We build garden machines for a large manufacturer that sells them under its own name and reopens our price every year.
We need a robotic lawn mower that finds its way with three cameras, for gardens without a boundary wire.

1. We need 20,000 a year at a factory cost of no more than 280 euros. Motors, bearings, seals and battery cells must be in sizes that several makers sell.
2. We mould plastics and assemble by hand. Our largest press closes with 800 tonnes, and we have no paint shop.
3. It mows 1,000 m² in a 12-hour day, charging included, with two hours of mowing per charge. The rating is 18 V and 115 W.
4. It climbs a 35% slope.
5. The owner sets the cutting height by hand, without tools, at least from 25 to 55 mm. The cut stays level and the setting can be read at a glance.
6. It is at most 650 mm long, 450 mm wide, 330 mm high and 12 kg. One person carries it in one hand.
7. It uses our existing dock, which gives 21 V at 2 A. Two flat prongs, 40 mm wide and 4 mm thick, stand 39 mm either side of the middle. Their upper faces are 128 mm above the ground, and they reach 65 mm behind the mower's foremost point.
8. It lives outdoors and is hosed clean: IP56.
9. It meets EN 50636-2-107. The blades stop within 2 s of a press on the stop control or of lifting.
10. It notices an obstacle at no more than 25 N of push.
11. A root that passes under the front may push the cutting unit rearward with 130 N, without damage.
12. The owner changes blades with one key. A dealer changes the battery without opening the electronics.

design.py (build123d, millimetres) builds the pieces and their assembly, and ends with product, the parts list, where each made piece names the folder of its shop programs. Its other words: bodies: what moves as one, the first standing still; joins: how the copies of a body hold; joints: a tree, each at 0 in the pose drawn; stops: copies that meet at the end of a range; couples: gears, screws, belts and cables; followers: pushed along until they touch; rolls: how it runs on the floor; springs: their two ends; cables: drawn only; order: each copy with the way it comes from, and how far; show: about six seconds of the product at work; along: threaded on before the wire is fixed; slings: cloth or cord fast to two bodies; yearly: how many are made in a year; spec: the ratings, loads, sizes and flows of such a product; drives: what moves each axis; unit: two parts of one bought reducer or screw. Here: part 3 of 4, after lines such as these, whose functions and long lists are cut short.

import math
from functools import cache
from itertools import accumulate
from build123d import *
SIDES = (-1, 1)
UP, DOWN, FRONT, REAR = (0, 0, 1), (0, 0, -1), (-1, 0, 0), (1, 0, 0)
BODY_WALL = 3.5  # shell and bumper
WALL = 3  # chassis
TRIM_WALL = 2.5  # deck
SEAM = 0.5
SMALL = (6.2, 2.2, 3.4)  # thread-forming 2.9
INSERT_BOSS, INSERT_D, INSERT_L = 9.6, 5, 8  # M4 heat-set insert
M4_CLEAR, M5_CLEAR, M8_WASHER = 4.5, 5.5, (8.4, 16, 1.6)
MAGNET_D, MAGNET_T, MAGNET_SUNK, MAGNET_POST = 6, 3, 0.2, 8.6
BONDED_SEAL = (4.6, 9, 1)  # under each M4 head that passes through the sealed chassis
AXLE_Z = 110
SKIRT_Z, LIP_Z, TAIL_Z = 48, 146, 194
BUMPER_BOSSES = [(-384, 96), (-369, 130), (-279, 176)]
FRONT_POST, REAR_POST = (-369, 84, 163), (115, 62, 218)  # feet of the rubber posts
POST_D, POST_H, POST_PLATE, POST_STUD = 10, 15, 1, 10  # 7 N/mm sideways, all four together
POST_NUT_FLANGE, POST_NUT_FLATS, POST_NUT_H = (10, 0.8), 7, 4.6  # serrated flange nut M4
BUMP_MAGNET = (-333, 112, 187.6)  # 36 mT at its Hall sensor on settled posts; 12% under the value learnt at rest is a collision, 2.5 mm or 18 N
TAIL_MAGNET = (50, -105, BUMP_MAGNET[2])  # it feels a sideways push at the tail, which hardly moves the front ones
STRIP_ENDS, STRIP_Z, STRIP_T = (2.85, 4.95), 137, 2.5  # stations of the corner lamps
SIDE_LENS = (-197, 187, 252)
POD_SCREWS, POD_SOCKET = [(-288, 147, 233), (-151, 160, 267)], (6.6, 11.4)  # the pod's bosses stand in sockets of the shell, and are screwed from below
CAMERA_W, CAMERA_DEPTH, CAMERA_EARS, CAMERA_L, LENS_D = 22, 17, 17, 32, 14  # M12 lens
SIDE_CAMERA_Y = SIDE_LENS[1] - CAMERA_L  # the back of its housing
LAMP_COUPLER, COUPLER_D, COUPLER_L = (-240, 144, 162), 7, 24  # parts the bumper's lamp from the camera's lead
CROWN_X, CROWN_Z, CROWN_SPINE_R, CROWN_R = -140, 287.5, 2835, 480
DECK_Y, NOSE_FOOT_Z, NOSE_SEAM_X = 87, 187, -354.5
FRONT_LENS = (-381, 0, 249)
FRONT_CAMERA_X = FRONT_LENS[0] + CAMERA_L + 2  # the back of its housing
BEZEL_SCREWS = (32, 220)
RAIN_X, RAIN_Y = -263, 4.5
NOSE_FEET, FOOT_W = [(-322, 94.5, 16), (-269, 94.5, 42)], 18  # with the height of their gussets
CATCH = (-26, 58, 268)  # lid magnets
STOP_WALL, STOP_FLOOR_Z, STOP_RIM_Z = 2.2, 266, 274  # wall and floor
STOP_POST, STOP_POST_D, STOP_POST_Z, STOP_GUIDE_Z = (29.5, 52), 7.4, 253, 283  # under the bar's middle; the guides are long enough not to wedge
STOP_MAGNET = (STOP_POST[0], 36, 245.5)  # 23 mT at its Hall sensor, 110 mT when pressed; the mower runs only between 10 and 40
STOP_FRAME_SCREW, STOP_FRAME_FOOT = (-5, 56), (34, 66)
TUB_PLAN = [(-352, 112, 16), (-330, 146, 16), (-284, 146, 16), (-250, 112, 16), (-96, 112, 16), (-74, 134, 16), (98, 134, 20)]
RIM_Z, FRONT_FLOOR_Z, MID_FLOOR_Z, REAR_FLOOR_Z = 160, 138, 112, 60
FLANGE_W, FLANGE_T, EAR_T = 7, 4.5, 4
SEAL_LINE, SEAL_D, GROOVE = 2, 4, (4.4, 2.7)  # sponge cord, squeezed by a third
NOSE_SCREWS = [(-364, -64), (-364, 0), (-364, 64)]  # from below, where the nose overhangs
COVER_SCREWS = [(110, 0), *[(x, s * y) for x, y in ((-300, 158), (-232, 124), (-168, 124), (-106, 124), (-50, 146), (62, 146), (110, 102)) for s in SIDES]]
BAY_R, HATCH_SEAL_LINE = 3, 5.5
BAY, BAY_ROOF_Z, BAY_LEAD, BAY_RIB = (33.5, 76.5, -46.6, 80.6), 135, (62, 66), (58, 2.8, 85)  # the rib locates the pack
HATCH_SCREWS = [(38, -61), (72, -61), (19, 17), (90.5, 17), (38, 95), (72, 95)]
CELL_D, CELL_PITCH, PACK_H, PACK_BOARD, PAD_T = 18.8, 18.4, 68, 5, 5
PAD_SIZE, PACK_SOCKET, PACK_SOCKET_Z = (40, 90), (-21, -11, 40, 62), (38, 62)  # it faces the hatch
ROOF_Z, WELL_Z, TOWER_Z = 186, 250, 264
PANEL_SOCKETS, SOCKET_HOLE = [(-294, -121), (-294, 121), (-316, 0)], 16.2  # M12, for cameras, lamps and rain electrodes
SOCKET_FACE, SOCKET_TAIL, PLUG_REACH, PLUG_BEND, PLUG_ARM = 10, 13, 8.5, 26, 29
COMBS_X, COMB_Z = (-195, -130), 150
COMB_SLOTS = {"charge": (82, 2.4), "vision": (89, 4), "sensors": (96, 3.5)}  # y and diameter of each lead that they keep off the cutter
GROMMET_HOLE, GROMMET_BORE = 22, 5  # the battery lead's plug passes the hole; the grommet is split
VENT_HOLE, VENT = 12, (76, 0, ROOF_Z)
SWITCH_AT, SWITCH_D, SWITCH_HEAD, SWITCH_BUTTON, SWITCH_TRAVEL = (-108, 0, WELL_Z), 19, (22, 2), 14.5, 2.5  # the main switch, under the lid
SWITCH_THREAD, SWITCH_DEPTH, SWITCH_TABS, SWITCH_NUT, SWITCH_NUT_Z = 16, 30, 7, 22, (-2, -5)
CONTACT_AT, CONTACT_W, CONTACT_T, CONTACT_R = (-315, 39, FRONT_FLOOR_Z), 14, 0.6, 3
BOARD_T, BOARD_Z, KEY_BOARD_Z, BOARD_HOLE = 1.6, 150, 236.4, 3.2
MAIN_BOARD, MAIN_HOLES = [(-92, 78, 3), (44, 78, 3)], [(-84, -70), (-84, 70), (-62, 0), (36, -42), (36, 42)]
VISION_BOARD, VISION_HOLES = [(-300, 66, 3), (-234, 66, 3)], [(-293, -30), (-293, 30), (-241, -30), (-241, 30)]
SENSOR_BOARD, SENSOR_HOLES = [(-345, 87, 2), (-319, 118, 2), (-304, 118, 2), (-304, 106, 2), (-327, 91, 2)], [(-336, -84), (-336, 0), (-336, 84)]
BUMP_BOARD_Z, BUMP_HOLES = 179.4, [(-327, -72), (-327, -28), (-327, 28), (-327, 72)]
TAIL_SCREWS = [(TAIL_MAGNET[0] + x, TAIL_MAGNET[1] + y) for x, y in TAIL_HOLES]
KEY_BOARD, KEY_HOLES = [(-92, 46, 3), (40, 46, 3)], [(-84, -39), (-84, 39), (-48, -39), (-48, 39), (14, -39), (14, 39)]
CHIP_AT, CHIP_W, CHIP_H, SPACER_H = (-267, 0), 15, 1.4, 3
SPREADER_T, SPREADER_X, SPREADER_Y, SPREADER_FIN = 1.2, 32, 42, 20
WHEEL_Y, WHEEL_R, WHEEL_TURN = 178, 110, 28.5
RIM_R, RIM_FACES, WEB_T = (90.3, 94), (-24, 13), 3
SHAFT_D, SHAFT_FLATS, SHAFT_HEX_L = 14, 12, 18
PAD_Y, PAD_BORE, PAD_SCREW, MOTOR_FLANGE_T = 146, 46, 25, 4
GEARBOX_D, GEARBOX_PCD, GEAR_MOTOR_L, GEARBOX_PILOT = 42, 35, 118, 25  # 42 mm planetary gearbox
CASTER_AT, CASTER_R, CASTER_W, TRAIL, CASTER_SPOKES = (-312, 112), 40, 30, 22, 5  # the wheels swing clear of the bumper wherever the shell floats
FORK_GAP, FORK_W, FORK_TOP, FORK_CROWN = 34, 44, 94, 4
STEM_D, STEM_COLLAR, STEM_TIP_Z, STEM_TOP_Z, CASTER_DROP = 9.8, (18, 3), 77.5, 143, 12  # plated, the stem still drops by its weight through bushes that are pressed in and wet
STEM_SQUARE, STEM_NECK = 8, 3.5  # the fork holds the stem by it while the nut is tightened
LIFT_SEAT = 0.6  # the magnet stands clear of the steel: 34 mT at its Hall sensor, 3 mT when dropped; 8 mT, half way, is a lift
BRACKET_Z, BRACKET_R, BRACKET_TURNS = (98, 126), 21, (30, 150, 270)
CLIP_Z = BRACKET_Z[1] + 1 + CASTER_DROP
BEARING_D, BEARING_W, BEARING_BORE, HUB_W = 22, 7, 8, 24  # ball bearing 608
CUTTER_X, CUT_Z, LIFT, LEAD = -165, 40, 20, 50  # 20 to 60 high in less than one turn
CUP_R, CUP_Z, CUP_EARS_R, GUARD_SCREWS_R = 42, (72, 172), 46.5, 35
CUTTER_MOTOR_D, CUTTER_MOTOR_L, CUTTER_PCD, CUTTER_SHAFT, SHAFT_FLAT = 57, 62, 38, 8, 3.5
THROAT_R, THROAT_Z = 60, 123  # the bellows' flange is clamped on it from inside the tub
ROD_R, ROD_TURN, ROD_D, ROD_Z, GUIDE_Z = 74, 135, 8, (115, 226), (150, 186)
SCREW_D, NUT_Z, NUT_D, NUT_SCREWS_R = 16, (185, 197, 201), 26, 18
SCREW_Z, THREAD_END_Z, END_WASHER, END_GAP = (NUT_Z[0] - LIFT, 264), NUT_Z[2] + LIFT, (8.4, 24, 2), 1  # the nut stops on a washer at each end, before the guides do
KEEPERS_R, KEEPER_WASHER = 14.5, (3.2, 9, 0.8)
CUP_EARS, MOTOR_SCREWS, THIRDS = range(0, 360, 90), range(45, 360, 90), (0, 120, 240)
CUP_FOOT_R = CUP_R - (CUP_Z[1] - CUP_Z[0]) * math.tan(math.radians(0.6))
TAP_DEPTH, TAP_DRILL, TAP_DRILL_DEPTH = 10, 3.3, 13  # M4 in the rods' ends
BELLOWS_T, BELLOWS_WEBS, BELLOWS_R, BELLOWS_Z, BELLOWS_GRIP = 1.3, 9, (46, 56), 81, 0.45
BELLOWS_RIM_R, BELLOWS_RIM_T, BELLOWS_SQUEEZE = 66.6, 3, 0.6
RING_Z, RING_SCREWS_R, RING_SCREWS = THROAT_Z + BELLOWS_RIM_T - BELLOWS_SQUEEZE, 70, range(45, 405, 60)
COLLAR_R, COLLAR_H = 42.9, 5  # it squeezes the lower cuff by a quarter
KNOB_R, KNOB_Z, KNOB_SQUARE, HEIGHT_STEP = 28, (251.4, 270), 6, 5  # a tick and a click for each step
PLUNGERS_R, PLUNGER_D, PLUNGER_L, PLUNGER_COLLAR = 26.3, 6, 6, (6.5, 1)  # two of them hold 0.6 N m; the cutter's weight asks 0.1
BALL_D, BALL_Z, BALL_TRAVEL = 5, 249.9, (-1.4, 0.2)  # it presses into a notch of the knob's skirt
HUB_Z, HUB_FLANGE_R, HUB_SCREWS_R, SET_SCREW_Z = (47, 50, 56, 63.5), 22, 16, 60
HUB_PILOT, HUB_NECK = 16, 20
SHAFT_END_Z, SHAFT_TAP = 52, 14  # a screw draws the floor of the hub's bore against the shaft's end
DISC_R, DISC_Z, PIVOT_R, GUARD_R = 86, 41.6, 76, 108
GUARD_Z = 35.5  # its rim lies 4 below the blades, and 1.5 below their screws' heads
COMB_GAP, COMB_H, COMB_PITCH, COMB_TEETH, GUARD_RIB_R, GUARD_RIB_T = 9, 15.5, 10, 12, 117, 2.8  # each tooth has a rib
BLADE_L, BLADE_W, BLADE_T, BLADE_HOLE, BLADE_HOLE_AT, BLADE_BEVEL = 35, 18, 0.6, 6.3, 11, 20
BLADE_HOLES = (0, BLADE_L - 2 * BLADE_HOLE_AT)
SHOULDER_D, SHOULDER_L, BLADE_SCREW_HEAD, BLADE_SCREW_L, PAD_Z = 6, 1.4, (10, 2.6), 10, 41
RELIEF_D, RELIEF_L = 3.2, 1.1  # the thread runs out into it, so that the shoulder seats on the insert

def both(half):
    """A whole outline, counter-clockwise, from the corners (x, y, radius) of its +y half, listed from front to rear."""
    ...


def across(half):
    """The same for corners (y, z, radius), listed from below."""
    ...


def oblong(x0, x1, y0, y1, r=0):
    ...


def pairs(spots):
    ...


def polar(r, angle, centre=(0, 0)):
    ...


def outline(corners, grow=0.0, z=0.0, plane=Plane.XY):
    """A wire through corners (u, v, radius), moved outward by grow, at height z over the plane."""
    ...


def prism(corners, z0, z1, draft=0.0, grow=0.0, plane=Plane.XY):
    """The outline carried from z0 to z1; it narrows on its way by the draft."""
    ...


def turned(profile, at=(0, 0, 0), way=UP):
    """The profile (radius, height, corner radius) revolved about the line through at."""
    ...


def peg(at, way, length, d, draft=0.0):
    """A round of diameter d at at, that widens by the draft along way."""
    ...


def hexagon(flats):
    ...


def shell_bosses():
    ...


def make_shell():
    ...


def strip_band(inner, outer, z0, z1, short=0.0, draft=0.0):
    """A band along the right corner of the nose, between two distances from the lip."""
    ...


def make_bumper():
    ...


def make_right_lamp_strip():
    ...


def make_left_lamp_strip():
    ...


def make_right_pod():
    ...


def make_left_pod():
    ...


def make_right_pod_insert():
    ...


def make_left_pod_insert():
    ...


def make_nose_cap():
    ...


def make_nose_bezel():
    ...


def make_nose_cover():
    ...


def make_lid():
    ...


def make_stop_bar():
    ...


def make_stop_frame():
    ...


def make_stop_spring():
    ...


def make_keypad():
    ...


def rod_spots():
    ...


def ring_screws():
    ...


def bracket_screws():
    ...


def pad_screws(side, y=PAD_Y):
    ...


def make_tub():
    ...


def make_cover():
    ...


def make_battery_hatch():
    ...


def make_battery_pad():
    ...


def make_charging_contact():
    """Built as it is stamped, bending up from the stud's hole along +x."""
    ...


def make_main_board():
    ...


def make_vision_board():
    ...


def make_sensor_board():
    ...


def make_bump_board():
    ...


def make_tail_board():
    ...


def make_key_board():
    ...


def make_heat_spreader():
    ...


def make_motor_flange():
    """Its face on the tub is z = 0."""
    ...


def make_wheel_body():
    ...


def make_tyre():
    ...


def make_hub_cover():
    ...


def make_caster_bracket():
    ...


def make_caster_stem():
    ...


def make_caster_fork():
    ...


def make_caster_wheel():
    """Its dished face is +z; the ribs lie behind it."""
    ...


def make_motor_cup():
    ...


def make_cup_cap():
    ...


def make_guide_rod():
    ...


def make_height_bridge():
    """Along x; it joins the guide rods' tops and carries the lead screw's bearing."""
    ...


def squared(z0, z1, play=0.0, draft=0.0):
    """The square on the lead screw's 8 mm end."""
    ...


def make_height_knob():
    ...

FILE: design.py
def bellows_line():
    """Its inner face (radius, height), from the cuff on the cup to the flange on the tub."""
    cuff = CUP_FOOT_R - BELLOWS_GRIP
    folds = [(BELLOWS_R[k % 2], BELLOWS_Z + (THROAT_Z - BELLOWS_Z) * k / BELLOWS_WEBS) for k in range(BELLOWS_WEBS + 1)]
    return [(cuff, CUP_Z[0]), (cuff, BELLOWS_Z - 2.5), *folds, (BELLOWS_R[1], THROAT_Z + BELLOWS_RIM_T)]


def make_bellows():
    inner = bellows_line()
    with BuildPart() as bellows:
        with BuildSketch(Plane.XZ):
            Polygon(*[(r + 2 * BELLOWS_T, z) for r, z in inner[:-1]], (BELLOWS_RIM_R, THROAT_Z), (BELLOWS_RIM_R, THROAT_Z + BELLOWS_RIM_T), *inner[::-1], align=None)
        revolve(axis=Axis.Z)
    return bellows.part


def make_bellows_ring():
    bore, top = BELLOWS_R[1], RING_Z + WALL
    with BuildPart() as clamp:
        with BuildSketch(Plane.XY.offset(RING_Z)):
            Circle(BELLOWS_RIM_R)
            with PolarLocations(RING_SCREWS_R - 3, len(RING_SCREWS), RING_SCREWS[0]):
                SlotCenterToCenter(6, 9)
            Circle(bore, mode=Mode.SUBTRACT)
        extrude(amount=WALL)
        add(turned([(bore, top), (bore + 2.4, top), (bore + 2.2, top + 6), (bore + 0.2, top + 6)]))  # it keeps the ring flat between its screws
        with Locations((0, 0, top)), PolarLocations(RING_SCREWS_R, len(RING_SCREWS), RING_SCREWS[0]):
            Hole(SMALL[2] / 2)
    return clamp.part


def make_guard():
    top, t, roof, fan = CUP_Z[0], TRIM_WALL, 55, COMB_PITCH * (COMB_TEETH - 1)
    crest = [(GUARD_R - 1, GUARD_Z), (GUARD_RIB_R, GUARD_Z), (GUARD_RIB_R - 0.5, roof, 6), (GUARD_R - 4, roof + 9, 10), (68, roof + 9), (84.3, roof + t / 2), (GUARD_R - 4, roof + t / 2), (GUARD_R - 1.7, roof - 2)]
    rib = prism(oblong(60, GUARD_RIB_R + 1, -GUARD_RIB_T / 2, GUARD_RIB_T / 2), GUARD_Z, top, 0.6) & prism(crest, -t, t, plane=Plane.XZ)
    with BuildPart() as guard:
        add(turned([(25, top), (25.3, 56), (27, 56), (27.3, top - t), (50, top - t, 4), (84, roof, 4), (GUARD_R - t - 0.6, roof, 3), (GUARD_R - t, GUARD_Z), (GUARD_R, GUARD_Z), (GUARD_R - 0.7, roof + t, 5), (84.6, roof + t, 4),
                    (50.6, top, 5)]))
        add(turned([(COLLAR_R, top), (COLLAR_R + 2.4, top), (COLLAR_R + 2.2, top + COLLAR_H), (COLLAR_R + 0.7, top + COLLAR_H), (COLLAR_R + 0.05, top + COLLAR_H - 1.2)]))
        with BuildSketch(Plane.XY.offset(GUARD_Z)):  # the comb that lets the grass in
            with PolarLocations(GUARD_R, COMB_TEETH - 1, 180 - (fan - COMB_PITCH) / 2, fan):
                Rectangle(12, COMB_GAP)
        extrude(amount=COMB_H, taper=2, mode=Mode.SUBTRACT)
        add([rib.rotate(Axis.Z, 180 - fan / 2 + k * COMB_PITCH) for k in range(COMB_TEETH)])
        add([peg((*polar(GUARD_SCREWS_R, turn), top), DOWN, t, SMALL[2]) for turn in THIRDS], mode=Mode.SUBTRACT)
    return guard.part

def make_disc_hub():
    pilot_z, flange_z, neck_z, top = HUB_Z
    bore, spigot, neck = CUTTER_SHAFT / 2, HUB_PILOT / 2, HUB_NECK / 2
    with BuildPart() as hub:
        with BuildSketch(Plane.XZ):
            Polygon((M5_CLEAR / 2, pilot_z), (spigot - 0.5, pilot_z), (spigot, pilot_z + 0.5), (spigot, flange_z), (HUB_FLANGE_R, flange_z), (HUB_FLANGE_R, neck_z), (neck, neck_z), (neck, top - 0.5), (neck - 0.5, top),
                    (bore + 0.5, top), (bore, top - 0.5), (bore, SHAFT_END_Z), (M5_CLEAR / 2, SHAFT_END_Z), align=None)
        revolve(axis=Axis.Z)
        add([peg((*polar(HUB_SCREWS_R, turn + 60), flange_z), UP, neck_z - flange_z, 4) for turn in THIRDS], mode=Mode.SUBTRACT)
        add(peg((0, 0, SET_SCREW_Z), (1, 0, 0), 11, 4), mode=Mode.SUBTRACT)
    return hub.part


def make_disc():
    low, top = HUB_Z[:2]
    rim = DISC_Z + WALL
    with BuildPart() as disc:
        add(turned([(8.1, low), (35, low, 3), (49, DISC_Z, 3), (DISC_R, DISC_Z), (DISC_R - 0.2, rim + 3), (DISC_R - 2, rim + 3), (DISC_R - 2.2, rim), (49.6, rim, 3), (35.6, top, 3), (31.2, top), (30.9, 60), (29.3, 60), (29, top), (8.1, top)]))
        for turn in THIRDS:
            x, y = polar(PIVOT_R, turn)
            add([peg((x, y, PAD_Z), UP, 1, 11), peg((x, y, rim), UP, PAD_Z + INSERT_L - rim, 11, -2)])
            add(peg((x, y, PAD_Z), UP, INSERT_L, INSERT_D), mode=Mode.SUBTRACT)
            add(peg((*polar(HUB_SCREWS_R, turn + 60), low), UP, WALL, M4_CLEAR), mode=Mode.SUBTRACT)
    return disc.part


def make_blade():
    with BuildPart() as blade:
        bevel = BLADE_T / math.tan(math.radians(BLADE_BEVEL))
        with BuildSketch(Plane.YZ.offset(-BLADE_HOLE_AT)):
            Polygon(*across([(BLADE_W / 2, 0), (BLADE_W / 2 - bevel, BLADE_T)]), align=None)
        extrude(amount=BLADE_L)
        add([peg((x, 0, 0), UP, BLADE_T, BLADE_HOLE) for x in BLADE_HOLES], mode=Mode.SUBTRACT)
    return blade.part


def make_blade_screw():
    """The shoulder's end is z = 0; the thread points up."""
    (d, h), z, neck = BLADE_SCREW_HEAD, -SHOULDER_L, RELIEF_D / 2
    with BuildPart() as screw:
        with BuildSketch(Plane.XZ):
            Polygon((0, z - h), (d / 2 - 1, z - h), (d / 2, z - h + 1), (d / 2, z), (SHOULDER_D / 2, z), (SHOULDER_D / 2, 0), (neck, 0), (neck, RELIEF_L), (2, RELIEF_L),
                    (2, BLADE_SCREW_L - 0.5), (1.55, BLADE_SCREW_L), (0, BLADE_SCREW_L), align=None)
        revolve(axis=Axis.Z)
        add(prism(hexagon(3), z - h, z - h + 2), mode=Mode.SUBTRACT)
    return screw.part


# ---------------------------------------------------------------- bought parts


def ring(bore, outside, height):
    return turned(oblong(bore / 2, outside / 2, 0, height))


def make_tapping_screw(d, length):
    r, h = {4.2: (4, 3.5), 2.9: (2.75, 2.4)}[d]
    with BuildPart() as screw:
        add(turned([(0, -length), (0.1 * d, -length), (d / 2, 0.8 * d - length), (d / 2, 0), (r, 0), (r, 0.58 * h), (0.65 * r, h), (0, h)]))
        with Locations((0, 0, h)):
            for turn in (0, 90):
                Box(r, 0.2 * d, h, rotation=(0, 0, turn), mode=Mode.SUBTRACT)
    return screw.part


def make_button_screw(d, length):
    r, h, key = {4: (3.8, 2.2, 2.5), 5: (4.75, 2.75, 3), 6: (5.25, 3.3, 4), 8: (7, 4.4, 5)}[d]
    with BuildPart() as screw:
        add(turned([(0, -length), (d / 2 - 0.5, -length), (d / 2, 0.5 - length), (d / 2, 0), (r, 0), (r, 0.15 * h), (0.9 * r, 0.4 * h), (0.42 * r, h), (0, h)]))
        add(prism(hexagon(key), 0.4 * h, h), mode=Mode.SUBTRACT)
    return screw.part


def make_set_screw():
    with BuildPart() as screw:
        add(turned([(0, -6), (1.55, -6), (2, -5.5), (2, 0), (0, 0)]))
        add(prism(hexagon(2), -2.3, 0), mode=Mode.SUBTRACT)
    return screw.part


def make_lock_nut(d):
    flats, steel, height = {4: (7, 3.2, 5), 8: (13, 6.8, 9.2)}[d]
    with BuildPart() as nut:
        add(prism(hexagon(flats), 0, steel))
        add(turned([(0, steel), (0.47 * flats, steel), (0.4 * flats, height), (0, height)]))
        add(peg((0, 0, 0), UP, height, d), mode=Mode.SUBTRACT)
    return nut.part


def make_flange_nut():
    """M4; it runs on freely, so that it does not wring the rubber post, and locks as it seats. Its teeth are undrawn."""
    (flange, edge), flats, height = POST_NUT_FLANGE, POST_NUT_FLATS, POST_NUT_H
    with BuildPart() as nut:
        add(prism(hexagon(flats), 0, height))
        add(turned([(0, 0), (flange / 2, 0), (flange / 2, edge), (0.48 * flats, 2 * edge), (0, 2 * edge)]))
        add(peg((0, 0, 0), UP, height, 4), mode=Mode.SUBTRACT)
    return nut.part


def make_e_clip(groove):
    outside, t = {6: (12, 0.7), 8: (16, 1)}[groove]
    with BuildPart() as clip:
        add(ring(groove, outside, t))
        add(prism([(0, -0.4 * groove), (outside, -0.5 * groove), (outside, 0.5 * groove), (0, 0.4 * groove)], 0, t), mode=Mode.SUBTRACT)
    return clip.part


def make_o_ring(bore, cord):
    with BuildPart() as seal:
        Torus((bore + cord) / 2, cord / 2)
    return seal.part


def make_magnet(d, t):
    with BuildPart() as magnet:
        Cylinder(d / 2, t, align=(Align.CENTER, Align.CENTER, Align.MIN))
        chamfer(magnet.edges().filter_by(GeomType.CIRCLE), 0.15)
    return magnet.part


def make_shaft_seal(shaft, outside, w):
    r, h = shaft / 2, (outside - shaft) / 2
    section = [(0.93, 0), (1, 0.1), (1, 0.9), (0.93, 1), (0.76, 1), (0.72, 0.28), (0.3, 0.28), (0.4, 0.66), (0.3, 0.95), (0.23, 0.95), (0, 0.72), (0.2, 0.28), (0.22, 0)]
    return turned([(r + a * h, b * w) for a, b in section])


def make_flanged_bush():
    return turned([(5, -9), (5.55, -9), (6, -8.2), (6, 0), (9, 0), (9, 1), (5.3, 1), (5, 0.7)])


def make_grommet():
    r, bore = GROMMET_HOLE / 2, GROMMET_BORE / 2 + 0.1  # its slit is closed, and undrawn
    return turned([(bore, 2, 0.4), (bore, -WALL - 2, 0.4), (r + 2, -WALL - 2, 0.8), (r + 2, -WALL, 0.8), (r, -WALL), (r, 0), (r + 2, 0, 0.8), (r + 2, 2, 0.8)])


def make_switch_body():
    """Its head lies on the panel at z = 0; the sealing ring under it is undrawn."""
    (head, h), r = SWITCH_HEAD, SWITCH_D / 2
    with BuildPart() as body:
        add(turned([(0, -SWITCH_DEPTH), (r - 1, -SWITCH_DEPTH), (r - 1, -SWITCH_THREAD), (r, -SWITCH_THREAD), (r, 0), (head / 2, 0), (head / 2, h - 0.8), (head / 2 - 0.8, h), (0, h)]))
        add(peg((0, 0, h), DOWN, 2 * SWITCH_TRAVEL + 0.1, SWITCH_BUTTON + 0.2), mode=Mode.SUBTRACT)
        with Locations((0, 0, -SWITCH_DEPTH - SWITCH_TABS / 2)), GridLocations(r / 2, 1, 3, 1):
            Box(0.5, 2.8, SWITCH_TABS)
    return body.part


def make_switch_button():
    low, top = SWITCH_HEAD[1] - SWITCH_TRAVEL, SWITCH_HEAD[1] + 0.3
    return turned([(0, low), (SWITCH_BUTTON / 2, low), (SWITCH_BUTTON / 2, top, 0.25), (0, top)])


def make_switch_nut():
    with BuildPart() as nut:
        with BuildSketch(Plane.XY.offset(SWITCH_NUT_Z[0])):
            RegularPolygon(SWITCH_NUT / 2, 6, major_radius=False)
            Circle(SWITCH_D / 2 + 0.04, mode=Mode.SUBTRACT)
        extrude(amount=SWITCH_NUT_Z[1] - SWITCH_NUT_Z[0])
    return nut.part


def make_plunger_body():
    """Its collar lies on the panel at z = 0; its spring and the lip that keeps the ball are undrawn."""
    (collar, t), r, bore, floor = PLUNGER_COLLAR, PLUNGER_D / 2, BALL_D / 2 + 0.05, BALL_Z - WELL_Z - BALL_D / 2 + BALL_TRAVEL[0]
    return turned([(0, -PLUNGER_L), (r - 0.4, -PLUNGER_L), (r, 0.6 - PLUNGER_L), (r, 0), (collar / 2, 0), (collar / 2, t), (bore, t), (bore, floor), (0, floor)])


def make_lamp_coupler():
    """Both halves, mated."""
    r = COUPLER_D / 2
    return turned([(0, 0), (r - 1.5, 0), (r, 5), (r, COUPLER_L - 5), (r - 1.5, COUPLER_L), (0, COUPLER_L)])


def make_bearing_rings():
    def track(r):
        return [(r, 0), (r, 2), (r + 0.8, 2.8), (r + 0.8, BEARING_W - 2.8), (r, BEARING_W - 2), (r, BEARING_W)]

    return turned([(BEARING_BORE / 2, 0), *track(5.95), (BEARING_BORE / 2, BEARING_W)]), turned([(BEARING_D / 2, 0), *track(6), (BEARING_D / 2, BEARING_W)])


def make_vent_plug():
    r = VENT_HOLE / 2
    return turned([(0, 5), (0, 0), (r - 1.2, 0), (r - 1.2, -6), (r - 0.3, -6), (r + 0.4, -WALL), (r, -WALL), (r, 0), (r + 2.5, 0), (r + 2.5, 5, 1.5)])


def make_post_plate():
    """Either end of a rubber post; the stud points down."""
    r = POST_D / 2 - 0.3
    return turned([(0, -POST_STUD), (1.5, -POST_STUD), (2, 0.5 - POST_STUD), (2, 0), (r, 0), (r, POST_PLATE), (0, POST_PLATE)])


def make_post_rubber():
    return peg((0, 0, POST_PLATE), UP, POST_H - 2 * POST_PLATE, POST_D)


def make_cord(corners, outside, face):
    """It lies in a groove of the face at this height."""
    line = outline(corners, outside, face - GROOVE[1] + SEAL_D / 2)
    with BuildPart() as cord:
        with BuildSketch(Plane(line @ 0, z_dir=line % 0)):
            Circle(SEAL_D / 2)
        sweep(path=line)
    return cord.part


def make_panel_socket():
    """Its flange lies under the panel at z = 0; the plug comes from above."""
    return turned([(0, -SOCKET_TAIL), (3.4, -SOCKET_TAIL), (3.4, -9), (8, -9), (8, -3), (10, -3), (10, 0), (8, 0), (8, SOCKET_FACE - 0.4), (7.6, SOCKET_FACE), (6, SOCKET_FACE), (6, 1), (4.2, 1),
                   (4.2, SOCKET_FACE - 0.5), (0, SOCKET_FACE - 0.5)])


def make_socket_nut():
    with BuildPart() as nut:
        add(prism(hexagon(19), 0, 3))
        add(peg((0, 0, 0), UP, 3, 16), mode=Mode.SUBTRACT)
    return nut.part


def make_cable_plug():
    """The cable leaves along +x."""
    with BuildPart() as plug:
        add(turned([(4.35, 0), (5.6, 0), (6, 0.4), (6, PLUG_REACH), (10, PLUG_REACH), (10, 14), (9.5, 14), (9.5, PLUG_BEND + 9.5, 9), (0, PLUG_BEND + 9.5), (0, PLUG_REACH + 0.5), (4.35, PLUG_REACH + 0.5)]))
        add(turned([(0, 0), (9.2, 0), (9.2, PLUG_ARM - 10), (8.7, PLUG_ARM - 10), (8.7, PLUG_ARM, 2), (3.25, PLUG_ARM), (3.25, PLUG_ARM - 2), (0, PLUG_ARM - 2)], (0, 0, PLUG_BEND), REAR))
    return plug.part


def make_gear_motor():
    """The gearbox's face is z = 0."""
    r = GEARBOX_D / 2
    with BuildPart() as motor:
        add(turned([(0, -GEAR_MOTOR_L), (r - 0.4, -GEAR_MOTOR_L, 2), (r - 0.4, -60), (r, -60), (r, -0.4), (r - 0.4, 0), (GEARBOX_PILOT / 2, 0), (GEARBOX_PILOT / 2, 2), (SHAFT_D / 2 + 0.05, 2), (SHAFT_D / 2 + 0.05, -20), (0, -20)]))
        add([peg((*polar(GEARBOX_PCD / 2, turn), 0), DOWN, 8, 4) for turn in CUP_EARS], mode=Mode.SUBTRACT)
    return motor.part


def make_gear_motor_shaft():
    """Its end is z = 0."""
    with BuildPart() as shaft:
        add(peg((0, 0, -SHAFT_HEX_L), DOWN, WHEEL_Y - PAD_Y - SHAFT_HEX_L + 20, SHAFT_D))
        add(prism(hexagon(SHAFT_FLATS), 0, -SHAFT_HEX_L))
        add(peg((0, 0, 0), DOWN, 15, 6), mode=Mode.SUBTRACT)
    return shaft.part


def make_cutter_motor():
    foot, r = CUP_Z[0] + WALL, CUTTER_MOTOR_D / 2
    with BuildPart() as motor:
        add(turned([(4.1, foot - 2), (9, foot - 2), (9, foot), (r - 0.5, foot), (r, foot + 0.5), (r, foot + CUTTER_MOTOR_L, 2), (0, foot + CUTTER_MOTOR_L), (0, foot + 52), (14.5, foot + 52), (14.5, foot + 10), (4.1, foot + 10)]))
        add([peg((*polar(CUTTER_PCD / 2, turn), foot), UP, 8, 4) for turn in MOTOR_SCREWS], mode=Mode.SUBTRACT)
    return motor.part


def make_cutter_rotor():
    foot = CUP_Z[0] + WALL
    with BuildPart() as rotor:
        add(turned([(0, SHAFT_END_Z), (CUTTER_SHAFT / 2 - 0.4, SHAFT_END_Z), (CUTTER_SHAFT / 2, SHAFT_END_Z + 0.4), (CUTTER_SHAFT / 2, HUB_Z[3]), (0, HUB_Z[3])]))
        add(prism(oblong(SHAFT_FLAT, 9, -9, 9), HUB_Z[0], HUB_Z[3]), mode=Mode.SUBTRACT)
        add(turned([(0, HUB_Z[3]), (CUTTER_SHAFT / 2, HUB_Z[3]), (CUTTER_SHAFT / 2, foot + 10), (14, foot + 10), (14, foot + 51.9), (0, foot + 51.9)]))
        add(peg((0, 0, SHAFT_END_Z), UP, SHAFT_TAP, 5), mode=Mode.SUBTRACT)
    return rotor.part


def make_lead_screw():
    (low, top), groove, r, crest = SCREW_Z, ROD_Z[1] + WALL + BEARING_W, CUTTER_SHAFT / 2, SCREW_D / 2
    with BuildPart() as screw:
        add(turned([(0, low), (crest - 1, low), (crest, low + 1), (crest, THREAD_END_Z - 1), (crest - 1, THREAD_END_Z), (r, THREAD_END_Z), (r, groove), (3, groove), (3, groove + 0.75), (r, groove + 0.75),
                    (r, KNOB_Z[0] - 0.5), (0, KNOB_Z[0] - 0.5)]))
        add(squared(KNOB_Z[0] - 0.5, top))
        add([peg((0, 0, low), UP, 14, 8), peg((0, 0, top), DOWN, TAP_DEPTH, 4)], mode=Mode.SUBTRACT)
    return screw.part


def make_lead_nut():
    low, under, top = NUT_Z
    with BuildPart() as nut:
        add(turned([(SCREW_D / 2 + 0.05, low), (NUT_D / 2 - 0.5, low), (NUT_D / 2, low + 0.5), (NUT_D / 2, under), (NUT_SCREWS_R + 4, under), (NUT_SCREWS_R + 4, top), (SCREW_D / 2 + 0.05, top)]))
        add([peg((*polar(NUT_SCREWS_R, ROD_TURN + turn), under), UP, top - under, SMALL[2]) for turn in (-90, 90)], mode=Mode.SUBTRACT)
    return nut.part


def make_camera():
    """It looks along z from its back; its ears lie along x."""
    with BuildPart() as camera:
        with BuildSketch():
            RectangleRounded(CAMERA_W, CAMERA_W, 4)
            SlotCenterToCenter(2 * CAMERA_EARS, SMALL[0])
        extrude(amount=CAMERA_DEPTH)
        add(turned([(0, CAMERA_DEPTH), (LENS_D / 2, CAMERA_DEPTH), (LENS_D / 2, CAMERA_L, 0.6), (5.2, CAMERA_L), (4.6, CAMERA_L - 1.4), (2.5, CAMERA_L - 0.6, 6), (0, CAMERA_L - 0.5)]))
        add([peg((s * CAMERA_EARS, 0, 0), UP, CAMERA_DEPTH, SMALL[2]) for s in SIDES], mode=Mode.SUBTRACT)
    return camera.part


def make_battery():
    with BuildPart() as pack:
        with BuildSketch():
            with Locations((-PACK_BOARD / 2, 0)), GridLocations(CELL_PITCH, CELL_PITCH, 2, 5):
                Circle(CELL_D / 2)
            Rectangle(CELL_PITCH + PACK_BOARD, 4 * CELL_PITCH)
            with Locations((CELL_PITCH / 2 + PACK_BOARD, 0)):
                RectangleRounded(CELL_D - PACK_BOARD, 4 * CELL_PITCH, 2)  # protection board
        extrude(amount=PACK_H)
        add(prism(oblong(*PACK_SOCKET, 1), *PACK_SOCKET_Z))
    return pack.part


def make_ring_terminal():
    with BuildPart() as lug:
        add(prism([(-4, -4, 3.9), (4, -4), (7, -2), (7, 2), (4, 4), (-4, 4, 3.9)], 0, 1.6))
        add(peg((6, 0, 2.1), (1, 0, 0), 8, 4.2))
        add([peg((0, 0, 0), UP, 1.6, 4.3), peg((7, 0, 2.1), (1, 0, 0), 7, 2.6)], mode=Mode.SUBTRACT)
    return lug.part


def make_rain_electrode():
    return turned([(0, -7), (1, -7), (1, 0), (1.7, 0), (1.7, 0.2), (1.4, 0.4), (0, 0.4)])


def make_led_tape():
    return strip_band(-2.6 - STRIP_T, -1.55 - STRIP_T, STRIP_Z + 2, STRIP_Z + 6, 0.1)


# ---------------------------------------------------------------- assembly


def at(spot, way=UP):
    """A place at spot, with z along way."""
    return Plane(spot, z_dir=way).location


def spots(points, z, way=UP):
    return [at((p[0], p[1], z), way) for p in points]


def round_cutter(r, turns):
    return [polar(r, turn, (CUTTER_X, 0)) for turn in turns]


def on_axle(side, y):
    return Plane((0, side * y, AXLE_Z), x_dir=(1, 0, 0), z_dir=(0, side, 0)).location


def names(piece, *numbers):
    return [f"{piece}-{k}" for k in numbers]


def every(piece, count):
    return names(piece, *range(1, count + 1))


PACK_AT = ((BAY[0] + BAY[1]) / 2, 0, (REAR_FLOOR_Z + BAY_ROOF_Z - PACK_H) / 2)
POSTS = pairs([FRONT_POST, REAR_POST])
RAIN_Z = CROWN_Z - 3.5
SOCKET_Z, BEARING_Z, TERMINAL_Z = ROOF_Z - WALL, ROD_Z[1] + WALL, FRONT_FLOOR_Z + INSERT_L
PLUG_Z = SOCKET_Z + SOCKET_FACE - PLUG_REACH
KEEPERS = round_cutter(KEEPERS_R, (ROD_TURN, ROD_TURN + 180))
SPREADER_Z = BOARD_Z + BOARD_T + SPACER_H
CUTTER = Pos(CUTTER_X, 0, 0)
WHEELS = [on_axle(s, WHEEL_Y) * Rot(0, 0, -s * WHEEL_TURN) for s in SIDES]
FLANGES = [on_axle(s, PAD_Y) for s in SIDES]
SWIVELS = [Pos(CASTER_AT[0], s * CASTER_AT[1], 0) for s in SIDES]
CASTER_AXLES = [Pos(CASTER_AT[0] - TRAIL, 0, CASTER_R - AXLE_Z) * on_axle(s, CASTER_AT[1]) for s in SIDES]
CAMERAS = [Plane((FRONT_CAMERA_X, 0, FRONT_LENS[2]), x_dir=(0, 1, 0), z_dir=(-1, 0, 0)).location] + [Plane((SIDE_LENS[0], s * SIDE_CAMERA_Y, SIDE_LENS[2]), x_dir=(1, 0, 0), z_dir=(0, s, 0)).location for s in SIDES]

if __name__ == "__main__":
    screw_4x13, screw_4x25 = (make_tapping_screw(4.2, length) for length in (13, 25))
    screw_3x10, screw_3x13, screw_3x25 = (make_tapping_screw(2.9, length) for length in (9.5, 13, 25))
    m4x8, m4x10, m4x16 = (make_button_screw(4, length) for length in (8, 10, 16))
    insert, bonded_seal, seal_t = turned(oblong(2, INSERT_D / 2, -INSERT_L, 0)), ring(*BONDED_SEAL), BONDED_SEAL[2]
    nut_m4, nut_m8, magnet = make_lock_nut(4), make_lock_nut(8), make_magnet(MAGNET_D, MAGNET_T)
    inner_ring, outer_ring = make_bearing_rings()
    bearing_seats = [axle * Pos(0, 0, z) for axle in CASTER_AXLES for z in (-HUB_W / 2, HUB_W / 2 - BEARING_W)] + [CUTTER * Pos(0, 0, BEARING_Z)]
    assembly = Compound(children=[
        Pos() * make_tub(),  # Tub-1
        Pos() * make_cord(both(TUB_PLAN), SEAL_LINE, RIM_Z),  # Main seal-1
        Pos() * make_cover(),  # Cover-1
        *[p * screw_4x13 for p in spots(COVER_SCREWS, RIM_Z + WALL) + spots(NOSE_SCREWS, RIM_Z - EAR_T, DOWN)],  # Cover screw
        *[Pos(x, y, SOCKET_Z) * make_panel_socket() for x, y in PANEL_SOCKETS],  # Panel socket
        *[Pos(x, y, ROOF_Z) * make_socket_nut() for x, y in PANEL_SOCKETS],  # Socket nut
        *[Pos(x, y, PLUG_Z) * make_cable_plug() for x, y in PANEL_SOCKETS],  # Cable plug
        Pos(VENT) * make_vent_plug(),  # Vent plug-1
        Pos(SWITCH_AT) * make_switch_body(),  # Main switch-1
        Pos(SWITCH_AT) * make_switch_button(),  # Main switch button-1
        Pos(SWITCH_AT) * Pos(0, 0, -WALL - SWITCH_NUT_Z[0]) * make_switch_nut(),  # Main switch nut-1

        Pos() * make_shell(),  # Shell-1
        Pos() * make_bumper(),  # Bumper-1
        Pos() * make_left_lamp_strip(),  # Left lamp strip-1
        Pos() * make_right_lamp_strip(),  # Right lamp strip-1
        Pos() * make_led_tape().mirror(Plane.XZ),  # Left LED tape-1
        Pos() * make_led_tape(),  # Right LED tape-1
        Pos() * make_left_pod(),  # Left pod-1
        Pos() * make_right_pod(),  # Right pod-1
        Pos() * make_left_pod_insert(),  # Left pod insert-1
        Pos() * make_right_pod_insert(),  # Right pod insert-1
        *[at(p, DOWN) * insert for p in shell_bosses()],  # Threaded insert
        *[p * m4x10 for p in spots(pairs(BUMPER_BOSSES), LIP_Z - BODY_WALL, DOWN)],  # Bumper screw
        *[Pos(x, y, z + MAGNET_SUNK) * magnet for x, y, z in [*pairs([BUMP_MAGNET]), TAIL_MAGNET]],  # Bump magnet
        *[Pos(p) * make_post_plate() for p in POSTS],  # Post foot
        *[Pos(p) * make_post_rubber() for p in POSTS],  # Post rubber
        *[at((x, y, z + POST_H), DOWN) * make_post_plate() for x, y, z in POSTS],  # Post head
        *[at((x, y, z - WALL), DOWN) * make_flange_nut() for x, y, z in POSTS],  # Post nut
        *[p * make_camera() for p in CAMERAS],  # Camera
        *[p * at((s * CAMERA_EARS, 0, 0), DOWN) * screw_3x25 for p in CAMERAS for s in SIDES],  # Camera screw
        *[at((x, y, z - WALL), DOWN) * screw_3x13 for x, y, z in pairs(POD_SCREWS)],  # Pod screw
        *[Pos(p) * make_lamp_coupler() for p in pairs([LAMP_COUPLER])],  # Lamp coupler

        Pos() * make_nose_cover(),  # Nose cover-1
        Pos() * make_nose_cap(),  # Nose cap-1
        Pos() * make_nose_bezel(),  # Nose bezel-1
        *[at((NOSE_SEAM_X + SEAM / 2 + TRIM_WALL, s * BEZEL_SCREWS[0], BEZEL_SCREWS[1]), (1, 0, 0)) * screw_3x13 for s in SIDES],  # Bezel screw
        *[p * screw_4x13 for p in spots(pairs(NOSE_FEET), NOSE_FOOT_Z + WALL)],  # Nose screw
        *[Pos(RAIN_X, s * RAIN_Y, RAIN_Z) * make_rain_electrode() for s in SIDES],  # Rain electrode
        Pos() * make_lid(),  # Lid-1
        *[at(p, way) * Pos(0, 0, MAGNET_SUNK) * magnet for way in (UP, DOWN) for p in pairs([CATCH])],  # Catch magnet
        Pos() * make_stop_frame(),  # Stop frame-1
        Pos() * make_stop_bar(),  # Stop bar-1
        *[p * make_stop_spring() for p in spots(pairs([STOP_POST]), STOP_FLOOR_Z)],  # Stop spring
        *[p * ring(4.3, 12, 1) for p in spots(pairs([STOP_POST]), STOP_POST_Z, DOWN)],  # Stop washer
        *[p * screw_4x13 for p in spots(pairs([STOP_POST]), STOP_POST_Z - 1, DOWN)],  # Stop screw
        *[Pos(x, y, z + MAGNET_SUNK) * magnet for x, y, z in pairs([STOP_MAGNET])],  # Stop magnet
        *[p * screw_4x13 for p in spots(pairs([STOP_FRAME_SCREW]), WELL_Z + 1 + WALL)],  # Stop frame screw
        Pos() * make_keypad(),  # Keypad-1

        Pos(0, 0, KEY_BOARD_Z) * make_key_board(),  # Key board-1
        Pos(0, 0, BOARD_Z) * make_main_board(),  # Main board-1
        Pos(0, 0, BOARD_Z) * make_sensor_board(),  # Sensor board-1
        Pos(0, 0, BOARD_Z) * make_vision_board(),  # Vision board-1
        Pos(0, 0, BUMP_BOARD_Z) * make_bump_board(),  # Bump board-1
        Pos(TAIL_MAGNET[0], TAIL_MAGNET[1], BUMP_BOARD_Z) * make_tail_board(),  # Tail board-1
        *[p * screw_3x10 for p in spots(MAIN_HOLES + SENSOR_HOLES, BOARD_Z + BOARD_T) + spots(KEY_HOLES, KEY_BOARD_Z, DOWN) + spots(BUMP_HOLES + TAIL_SCREWS, BUMP_BOARD_Z, DOWN)],  # Board screw
        Pos(*CHIP_AT, BOARD_Z + BOARD_T + CHIP_H / 2) * Box(CHIP_W, CHIP_W, CHIP_H),  # Vision processor-1
        Pos(*CHIP_AT, (BOARD_Z + BOARD_T + CHIP_H + SPREADER_Z) / 2) * Box(CHIP_W, CHIP_W, 2),  # Thermal pad-1
        *[p * ring(3.2, 6, SPACER_H) for p in spots(VISION_HOLES, BOARD_Z + BOARD_T)],  # Board spacer
        Pos(*CHIP_AT, SPREADER_Z) * make_heat_spreader(),  # Heat spreader-1
        *[p * screw_3x13 for p in spots(VISION_HOLES, SPREADER_Z + SPREADER_T)],  # Spreader screw

        Pos(PACK_AT) * make_battery(),  # Battery-1
        *[Pos(PACK_AT[0], 0, z) * make_battery_pad() for z in (BAY_ROOF_Z - PAD_T, REAR_FLOOR_Z)],  # Battery pad
        Pos(*BAY_LEAD, BAY_ROOF_Z + WALL) * make_grommet(),  # Bay grommet-1
        Pos() * make_cord(oblong(*BAY, BAY_R), HATCH_SEAL_LINE, REAR_FLOOR_Z),  # Hatch seal-1
        Pos() * make_battery_hatch(),  # Battery hatch-1
        *[p * screw_4x13 for p in spots(HATCH_SCREWS, REAR_FLOOR_Z - WALL, DOWN)],  # Hatch screw
        *[Pos(p) * Rot(0, 180, 0) * make_charging_contact() for p in pairs([CONTACT_AT])],  # Charging contact
        *[p * insert for p in spots(pairs([CONTACT_AT]), TERMINAL_Z)],  # Contact insert
        *[p * m4x16 for p in spots(pairs([CONTACT_AT]), FRONT_FLOOR_Z - CONTACT_T, DOWN)],  # Contact stud
        *[Pos(CONTACT_AT[0], s * CONTACT_AT[1], TERMINAL_Z) * Rot(0, 0, 90 * s) * make_ring_terminal() for s in SIDES],  # Ring terminal
        *[p * nut_m4 for p in spots(pairs([CONTACT_AT]), TERMINAL_Z + 1.6)],  # Contact nut

        *[p * make_motor_flange() for p in FLANGES],  # Motor flange
        *[p * make_gear_motor() for p in FLANGES],  # Gear motor
        *[p * make_gear_motor_shaft() for p in WHEELS],  # Gear motor shaft
        *[p * Pos(0, 0, MOTOR_FLANGE_T) * make_shaft_seal(SHAFT_D, 22, 4) for p in FLANGES],  # Axle seal
        *[p * Pos(0, 0, 0.78) * make_o_ring(48, 2) for p in FLANGES],  # Flange O-ring
        *[p * Pos(*polar(GEARBOX_PCD / 2, turn), MOTOR_FLANGE_T) * bonded_seal for p in FLANGES for turn in CUP_EARS],  # Gear motor washer
        *[p * Pos(*polar(GEARBOX_PCD / 2, turn), MOTOR_FLANGE_T + seal_t) * m4x10 for p in FLANGES for turn in CUP_EARS],  # Gear motor screw
        *[at(p, (0, s, 0)) * screw_4x13 for s in SIDES for p in pad_screws(s, PAD_Y + MOTOR_FLANGE_T)],  # Flange screw
        *[p * make_wheel_body() for p in WHEELS],  # Wheel body
        *[p * make_tyre() for p in WHEELS],  # Tyre
        *[p * Pos(0, 0, WEB_T) * ring(6.4, 18, 1.6) for p in WHEELS],  # Wheel washer
        *[p * Pos(0, 0, WEB_T + 1.6) * make_button_screw(6, 16) for p in WHEELS],  # Wheel screw
        *[p * make_hub_cover() for p in WHEELS],  # Hub cover

        *[Pos(CASTER_AT[0], s * CASTER_AT[1], 0) * Rot(0, 0, 90 - 90 * s) * make_caster_bracket() for s in SIDES],  # Caster bracket
        *[p * at((0, 0, z), way) * make_flanged_bush() for p in SWIVELS for z, way in zip(BRACKET_Z, (DOWN, UP))],  # Swivel bush
        *[p * screw_4x25 for p in spots(bracket_screws(), BRACKET_Z[1] - WALL, DOWN)],  # Bracket screw
        *[p * make_caster_stem() for p in SWIVELS],  # Caster stem
        *[p * Pos(0, 0, CLIP_Z) * make_e_clip(8) for p in SWIVELS],  # Stem clip
        *[p * Pos(0, 0, STEM_TOP_Z - LIFT_SEAT) * magnet for p in SWIVELS],  # Lift magnet
        *[p * make_caster_fork() for p in SWIVELS],  # Caster fork
        *[p * at((0, 0, FORK_TOP - FORK_CROWN), DOWN) * ring(*M8_WASHER) for p in SWIVELS],  # Stem washer
        *[p * at((0, 0, FORK_TOP - FORK_CROWN - M8_WASHER[2]), DOWN) * nut_m8 for p in SWIVELS],  # Stem nut
        *[p * make_caster_wheel() for p in CASTER_AXLES],  # Caster wheel
        *[p * inner_ring for p in bearing_seats],  # Bearing inner ring
        *[p * outer_ring for p in bearing_seats],  # Bearing outer ring
        *[p * Pos(0, 0, BEARING_W - HUB_W / 2) * ring(8.2, 12, HUB_W - 2 * BEARING_W) for p in CASTER_AXLES],  # Bearing spacer
        *[p * Pos(0, 0, z) * ring(8.2, 12, (FORK_GAP - HUB_W) / 2) for p in CASTER_AXLES for z in (-FORK_GAP / 2, HUB_W / 2)],  # Axle spacer
        *[p * Pos(0, 0, FORK_W / 2) * make_button_screw(8, 55) for p in CASTER_AXLES],  # Caster axle
        *[p * at((0, 0, -FORK_W / 2), DOWN) * nut_m8 for p in CASTER_AXLES],  # Axle nut

        *[p * make_guide_rod() for p in spots(rod_spots(), ROD_Z[0])],  # Guide rod
        *[p * bonded_seal for p in spots(rod_spots(), MID_FLOOR_Z, DOWN)],  # Rod washer
        *[p * m4x10 for p in spots(rod_spots(), MID_FLOOR_Z - seal_t, DOWN) + spots(rod_spots(), BEARING_Z)],  # Rod screw
        CUTTER * Rot(0, 0, ROD_TURN) * make_height_bridge(),  # Height bridge-1
        *[p * ring(*KEEPER_WASHER) for p in spots(KEEPERS, BEARING_Z + BEARING_W)],  # Keeper washer
        *[p * screw_3x10 for p in spots(KEEPERS, BEARING_Z + BEARING_W + KEEPER_WASHER[2])],  # Keeper screw
        CUTTER * make_lead_screw(),  # Lead screw-1

        *[CUTTER * Pos(0, 0, z) * ring(*END_WASHER) for z in (SCREW_Z[0] - END_WASHER[2], THREAD_END_Z)],  # End washer
        CUTTER * at((0, 0, SCREW_Z[0] - END_WASHER[2]), DOWN) * make_button_screw(8, 12),  # End screw-1
        CUTTER * Pos(0, 0, THREAD_END_Z + END_WASHER[2]) * ring(8.2, 12, BEARING_Z - THREAD_END_Z - END_WASHER[2]),  # End spacer-1
        CUTTER * Pos(0, 0, BEARING_Z + BEARING_W) * make_e_clip(6),  # Lead screw clip-1
        CUTTER * Pos(0, 0, WELL_Z - 1.6) * make_o_ring(8, 2),  # Knob O-ring-1
        *[CUTTER * Pos(0, s * PLUNGERS_R, WELL_Z) * make_plunger_body() for s in SIDES],  # Detent plunger
        *[CUTTER * Pos(0, s * PLUNGERS_R, BALL_Z) * Sphere(BALL_D / 2) for s in SIDES],  # Detent ball
        CUTTER * make_height_knob(),  # Height knob-1
        CUTTER * Pos(0, 0, SCREW_Z[1] + TRIM_WALL) * m4x10,  # Knob screw-1
        CUTTER * make_lead_nut(),  # Lead nut-1
        *[p * screw_3x13 for p in spots(round_cutter(NUT_SCREWS_R, (ROD_TURN - 90, ROD_TURN + 90)), NUT_Z[2])],  # Lead nut screw
        CUTTER * make_cup_cap(),  # Cup cap-1
        *[p * screw_3x10 for p in spots(round_cutter(CUP_EARS_R, CUP_EARS), CUP_Z[1] + WALL)],  # Cap screw
        CUTTER * make_motor_cup(),  # Motor cup-1
        CUTTER * make_cutter_motor(),  # Cutter motor-1
        CUTTER * make_cutter_rotor(),  # Cutter rotor-1
        *[p * bonded_seal for p in spots(round_cutter(CUTTER_PCD / 2, MOTOR_SCREWS), CUP_Z[0], DOWN)],  # Cutter motor washer
        *[p * m4x10 for p in spots(round_cutter(CUTTER_PCD / 2, MOTOR_SCREWS), CUP_Z[0] - seal_t, DOWN)],  # Cutter motor screw
        CUTTER * Pos(0, 0, CUP_Z[0] - 7) * make_shaft_seal(CUTTER_SHAFT, 22, 7),  # Cutter seal-1
        CUTTER * make_bellows(),  # Bellows-1
        CUTTER * make_bellows_ring(),  # Bellows ring-1
        *[p * screw_3x13 for p in spots(ring_screws(), RING_Z + WALL)],  # Ring screw
        CUTTER * make_guard(),  # Guard-1
        *[p * screw_3x10 for p in spots(round_cutter(GUARD_SCREWS_R, THIRDS), CUP_Z[0] - TRIM_WALL, DOWN)],  # Guard screw
        CUTTER * make_disc_hub(),  # Disc hub-1
        CUTTER * at((SHAFT_FLAT + 6, 0, SET_SCREW_Z), (1, 0, 0)) * make_set_screw(),  # Hub set screw-1
        CUTTER * at((0, 0, HUB_Z[0]), DOWN) * make_button_screw(5, 16),  # Hub screw-1
        CUTTER * make_disc(),  # Disc-1
        *[p * m4x8 for p in spots(round_cutter(HUB_SCREWS_R, [turn + 60 for turn in THIRDS]), HUB_Z[0], DOWN)],  # Disc screw
        *[CUTTER * Rot(0, 0, turn) * Pos(PIVOT_R, 0, CUT_Z) * make_blade() for turn in THIRDS],  # Blade
        *[p * make_blade_screw() for p in spots(round_cutter(PIVOT_R, THIRDS), PAD_Z)],  # Blade screw
        *[p * insert for p in spots(round_cutter(PIVOT_R, THIRDS), PAD_Z, DOWN)],  # Blade insert
    ])


def made(name, material, finish, **more):
    return {name: {"folder": name.lower().replace(" ", "_"), "material": material, "finish": finish, **more}}


def bought(what, *pieces, **more):
    return {name: {"bought": what, **more} for name in pieces}


def thread(d, start, end, male=False):
    return {"male": male, "d": d, "pitch": {4: 0.7, 5: 0.8, 6: 1, 8: 1.25, 12: 1, 16: 1.5, 19: 1}[d], "from": list(start), "to": list(end)}


def put(copies, way=UP, travel=60, **more):
    return {"put": [copies] if isinstance(copies, str) else copies, "from": list(way), "travel": travel, **more}


def first(*copies):
    return {"put": list(copies)}


def group(name, *steps):
    return {"group": name, "steps": list(steps)}


def cable(d, colour, *points):
    """A point is (x, y, z) on the frame; a body's name may stand before it and a direction after it."""
    through = []
    for p in points:
        body, p = (p[0], p[1:]) if isinstance(p[0], str) else ("frame", p)
        through.append([body, list(p[:3]), *map(list, p[3:])])
    return {"d": d, "finish": f"{colour} rubber", "through": through}


def plug(spot):
    return (*spot, BOARD_Z + BOARD_T, DOWN)


def over(spot, z=172):
    return (*spot, z, DOWN)


def into(socket, dy, dz):
    """The last stretch of a lead, into the plug on this panel socket."""
    return [(socket[0] + PLUG_ARM + dx, socket[1] + dy, PLUG_Z + PLUG_BEND + dz, FRONT) for dx in (1, -2)]


def under(socket, dx, dy):
    return socket[0] + dx, socket[1] + dy, SOCKET_Z - SOCKET_TAIL, DOWN


def looped(centre, r, turns, z0, z1, side=1):
    """A service loop: the lead lies round a centre, and goes from height z0 to z1 on its way."""
    return [(x, side * y, z0 + (z1 - z0) * k / (len(turns) - 1)) for k, (x, y) in enumerate(polar(r, turn, centre) for turn in turns)]


def combed(lead, side):
    return [(x, side * COMB_SLOTS[lead][0], COMB_Z, REAR) for x in COMBS_X]


YELLOW, BLACK, GLOSS, DARK = "#ffc43c plastic", "#3a3a3c plastic", "#222224 plastic", "#1c1c1e plastic"
GEAR_MOTOR = "brushless planetary gear motor 42 mm, 18 V 25 W, 150:1, 35 rpm, 5 N m, with Hall sensors"
CUTTER_MOTOR = "brushless motor 57 mm, 18 V 60 W, 2800 rpm, 0.2 N m, with Hall sensors and winding thermistor, shaft tapped M5"
LEAD_SCREW = "high-helix lead screw 16 x 50 with flange nut and machined ends"
MAIN_SWITCH = "panel push button 19 mm, latching, flush, 5 A"
PLUNGER = "press-fit ball plunger 6 x 7 with collar, stainless, 7 to 12 N"
BEARING = "ball bearing 608-2RS, 8 x 22 x 7, sealed"
RUBBER_POST = "soft rubber buffer mount 10 x 15 M4, two studs 10 mm"
RUSTLESS = {"finish": "stainless steel"}  # what the wet grass reaches
HANDS = ("left", "right")
MOTOR_FOOT_Z = CUP_Z[0] + WALL

pieces = {
    **made("Shell", "ASA", YELLOW), **made("Bumper", "ASA", BLACK),
    **made("Left lamp strip", "PC", "#55585a plastic"), **made("Right lamp strip", "PC", "#55585a plastic"),
    **made("Left pod", "ASA", GLOSS), **made("Right pod", "ASA", GLOSS), **made("Left pod insert", "ABS", "chrome"), **made("Right pod insert", "ABS", "chrome"),
    **made("Nose cover", "ASA", BLACK), **made("Nose cap", "ASA", BLACK), **made("Nose bezel", "ASA", BLACK), **made("Lid", "ASA", BLACK),
    **made("Stop bar", "ASA", "#fa4a3c plastic"), **made("Stop frame", "ASA", BLACK), **made("Stop spring", "stainless steel 304", "stainless steel"), **made("Keypad", "silicone", "#8a8c90 plastic"),
    **made("Tub", "PP-GF30", DARK), **made("Cover", "ASA", BLACK),
    **made("Battery hatch", "PP-GF30", DARK), **made("Battery pad", "foam", "dark grey foam"), **made("Charging contact", "phosphor bronze", "nickel"),
    **made("Main board", "FR4", "green"), **made("Vision board", "FR4", "green"), **made("Sensor board", "FR4", "green"), **made("Bump board", "FR4", "green"), **made("Tail board", "FR4", "green"), **made("Key board", "FR4", "green"),
    **made("Heat spreader", "aluminium 5052-H32", "aluminium"),
    **made("Motor flange", "PA6-GF30", DARK), **made("Wheel body", "PP-GF30", DARK), **made("Tyre", "TPE", "#43203a plastic"), **made("Hub cover", "ASA", "#9a9a9c plastic"),
    **made("Caster bracket", "PA6-GF30", DARK), **made("Caster fork", "PA6-GF30", DARK), **made("Caster wheel", "PP", DARK),
    **made("Caster stem", "cold-heading steel C10C", "zinc steel", threads=[thread(8, (0, 0, FORK_TOP - STEM_NECK - 1.25), (0, 0, STEM_TIP_Z), True)]),
    **made("Guide rod", "stainless steel 303", "stainless steel"), **made("Height bridge", "PA6-GF30", DARK), **made("Height knob", "ASA", YELLOW),
    **made("Cup cap", "acetal (POM)", "white plastic"), **made("Motor cup", "PA6-GF30", DARK), **made("Bellows", "rubber EPDM", "black rubber"),
    **made("Bellows ring", "PP-GF30", DARK), **made("Guard", "PP-GF30", DARK),
    **made("Disc hub", "aluminium 6061-T6", "aluminium"), **made("Disc", "PA6-GF30", DARK), **made("Blade", "stainless steel 420", "stainless steel"),
    **made("Blade screw", "bolt steel 23MnB4", "zinc steel", threads=[thread(4, (0, 0, RELIEF_L), (0, 0, BLADE_SCREW_L), True)]),

    # The motors' windings, gears and bearings are inside these, undrawn
    **bought(GEAR_MOTOR, "Gear motor", material="steel", finish="steel", grams=720, threads=[thread(4, (*polar(GEARBOX_PCD / 2, t), 0), (*polar(GEARBOX_PCD / 2, t), -8)) for t in CUP_EARS]),
    **bought(GEAR_MOTOR, "Gear motor shaft", material="steel", finish="steel", grams=55, threads=[thread(6, (0, 0, 0), (0, 0, -15))]),
    **bought(CUTTER_MOTOR, "Cutter motor", material="steel", finish="black paint", grams=440,
             threads=[thread(4, (*polar(CUTTER_PCD / 2, t), MOTOR_FOOT_Z), (*polar(CUTTER_PCD / 2, t), MOTOR_FOOT_Z + 8)) for t in MOTOR_SCREWS]),
    **bought(CUTTER_MOTOR, "Cutter rotor", material="steel", finish="steel", grams=200, threads=[thread(5, (0, 0, SHAFT_END_Z), (0, 0, SHAFT_END_Z + SHAFT_TAP))]),
    **bought(LEAD_SCREW, "Lead screw", material="stainless steel", finish="stainless steel", grams=80,
             threads=[thread(8, (0, 0, SCREW_Z[0]), (0, 0, SCREW_Z[0] + 14)), thread(4, (0, 0, SCREW_Z[1]), (0, 0, SCREW_Z[1] - TAP_DEPTH))]),
    **bought(LEAD_SCREW, "Lead nut", material="acetal", finish="white plastic", grams=13),
    **bought("lithium-ion battery pack 18 V 5 Ah, 5S2P 18650, with protection board, 15 A fuse, thermistor and socket", "Battery", material="lithium-ion cells", finish="blue plastic", grams=510),
    **bought("sealed camera module 2 MP, M12 lens, USB, 5 V 0.6 W", "Camera", material="plastic and glass", finish="black plastic", grams=16),
    **bought("vision system-in-package with memory and power management, BGA 15 x 15, 5 V 2.5 W", "Vision processor", material="silicon and epoxy", finish="black plastic", grams=0.7),
    **bought("self-adhesive thermal pad 15 x 15 x 2, 3 W/mK", "Thermal pad", material="acrylic rubber", finish="light blue rubber", grams=1.2),
    **bought("self-adhesive coated LED tape 4 mm, white, 5 V 0.5 W", "Left LED tape", "Right LED tape", material="polyimide", finish="white plastic", grams=1, flexible=True),
    **bought("contact pin 2 x 7, knurled, stainless", "Rain electrode", material="stainless steel", finish="stainless steel", grams=0.2),
    **bought("bare ring terminal 2.5 mm2, M4", "Ring terminal", material="copper, tinned", finish="tin", grams=1.2),
    **bought(RUBBER_POST, "Post foot", "Post head", material="zinc steel", finish="zinc steel", grams=1.5, threads=[thread(4, (0, 0, 0), (0, 0, -POST_STUD), True)]),
    **bought(RUBBER_POST, "Post rubber", material="rubber, 45 shore a", finish="black", grams=1.1, flexible=True),
    **bought("serrated flange nut M4, class 8, zinc plated", "Post nut", material="steel, class 8", finish="zinc steel", grams=1.46, threads=[thread(4, (0, 0, 0), (0, 0, POST_NUT_H))]),
    **bought(MAIN_SWITCH, "Main switch", material="stainless steel 304", finish="stainless steel", grams=21.6, threads=[thread(SWITCH_D, (0, 0, 0), (0, 0, -SWITCH_THREAD), True)]),
    **bought(MAIN_SWITCH, "Main switch button", material="stainless steel 304", finish="stainless steel", grams=3.6),
    **bought(MAIN_SWITCH, "Main switch nut", material="nickel brass", finish="nickel", grams=4.2, threads=[thread(SWITCH_D, *[(0, 0, z) for z in SWITCH_NUT_Z])]),
    **bought(PLUNGER, "Detent plunger", "Detent ball", material="stainless steel", finish="stainless steel", grams=0.5),
    **bought("sealed in-line plug and socket, 2 pins, 7 x 24, 2 A", "Lamp coupler", material="pvc", finish="black plastic", grams=1.5),
    # Socket and plug are drawn without their contacts and sealing rings, and the plug's ring as part of its body
    **bought("circular connector M12 A, 8 pins, panel, rear mount, 30 V, 2 A", "Panel socket", material="brass, nickel plated", finish="nickel", grams=20.2,
             threads=[thread(16, (0, 0, 0), (0, 0, SOCKET_FACE), True), thread(12, (0, 0, 1), (0, 0, SOCKET_FACE))]),
    **bought("panel nut M16 x 1.5, 19 across flats, 3 thick", "Socket nut", material="brass, nickel plated", finish="nickel", grams=2.8, threads=[thread(16, (0, 0, 0), (0, 0, 3))]),
    **bought("circular cable plug M12 A, 8 pins, angled, 30 V, 2 A", "Cable plug", material="pa66", finish="black plastic", grams=22.9, threads=[thread(12, (0, 0, 0), (0, 0, PLUG_REACH), True)]),
    **bought("closed-cell EPDM sponge cord 4 mm, 1460 long, its ends glued", "Main seal", material="foam", finish="dark grey foam", grams=9),
    **bought("closed-cell EPDM sponge cord 4 mm, 370 long, its ends glued", "Hatch seal", material="foam", finish="dark grey foam", grams=2),
    # A steel ring with a rubber lip inside, drawn as one washer
    **bought("bonded seal M4, 4.6 x 9 x 1, stainless and nitrile", "Gear motor washer", "Cutter motor washer", "Rod washer", material="stainless steel", finish="stainless steel", grams=0.3),
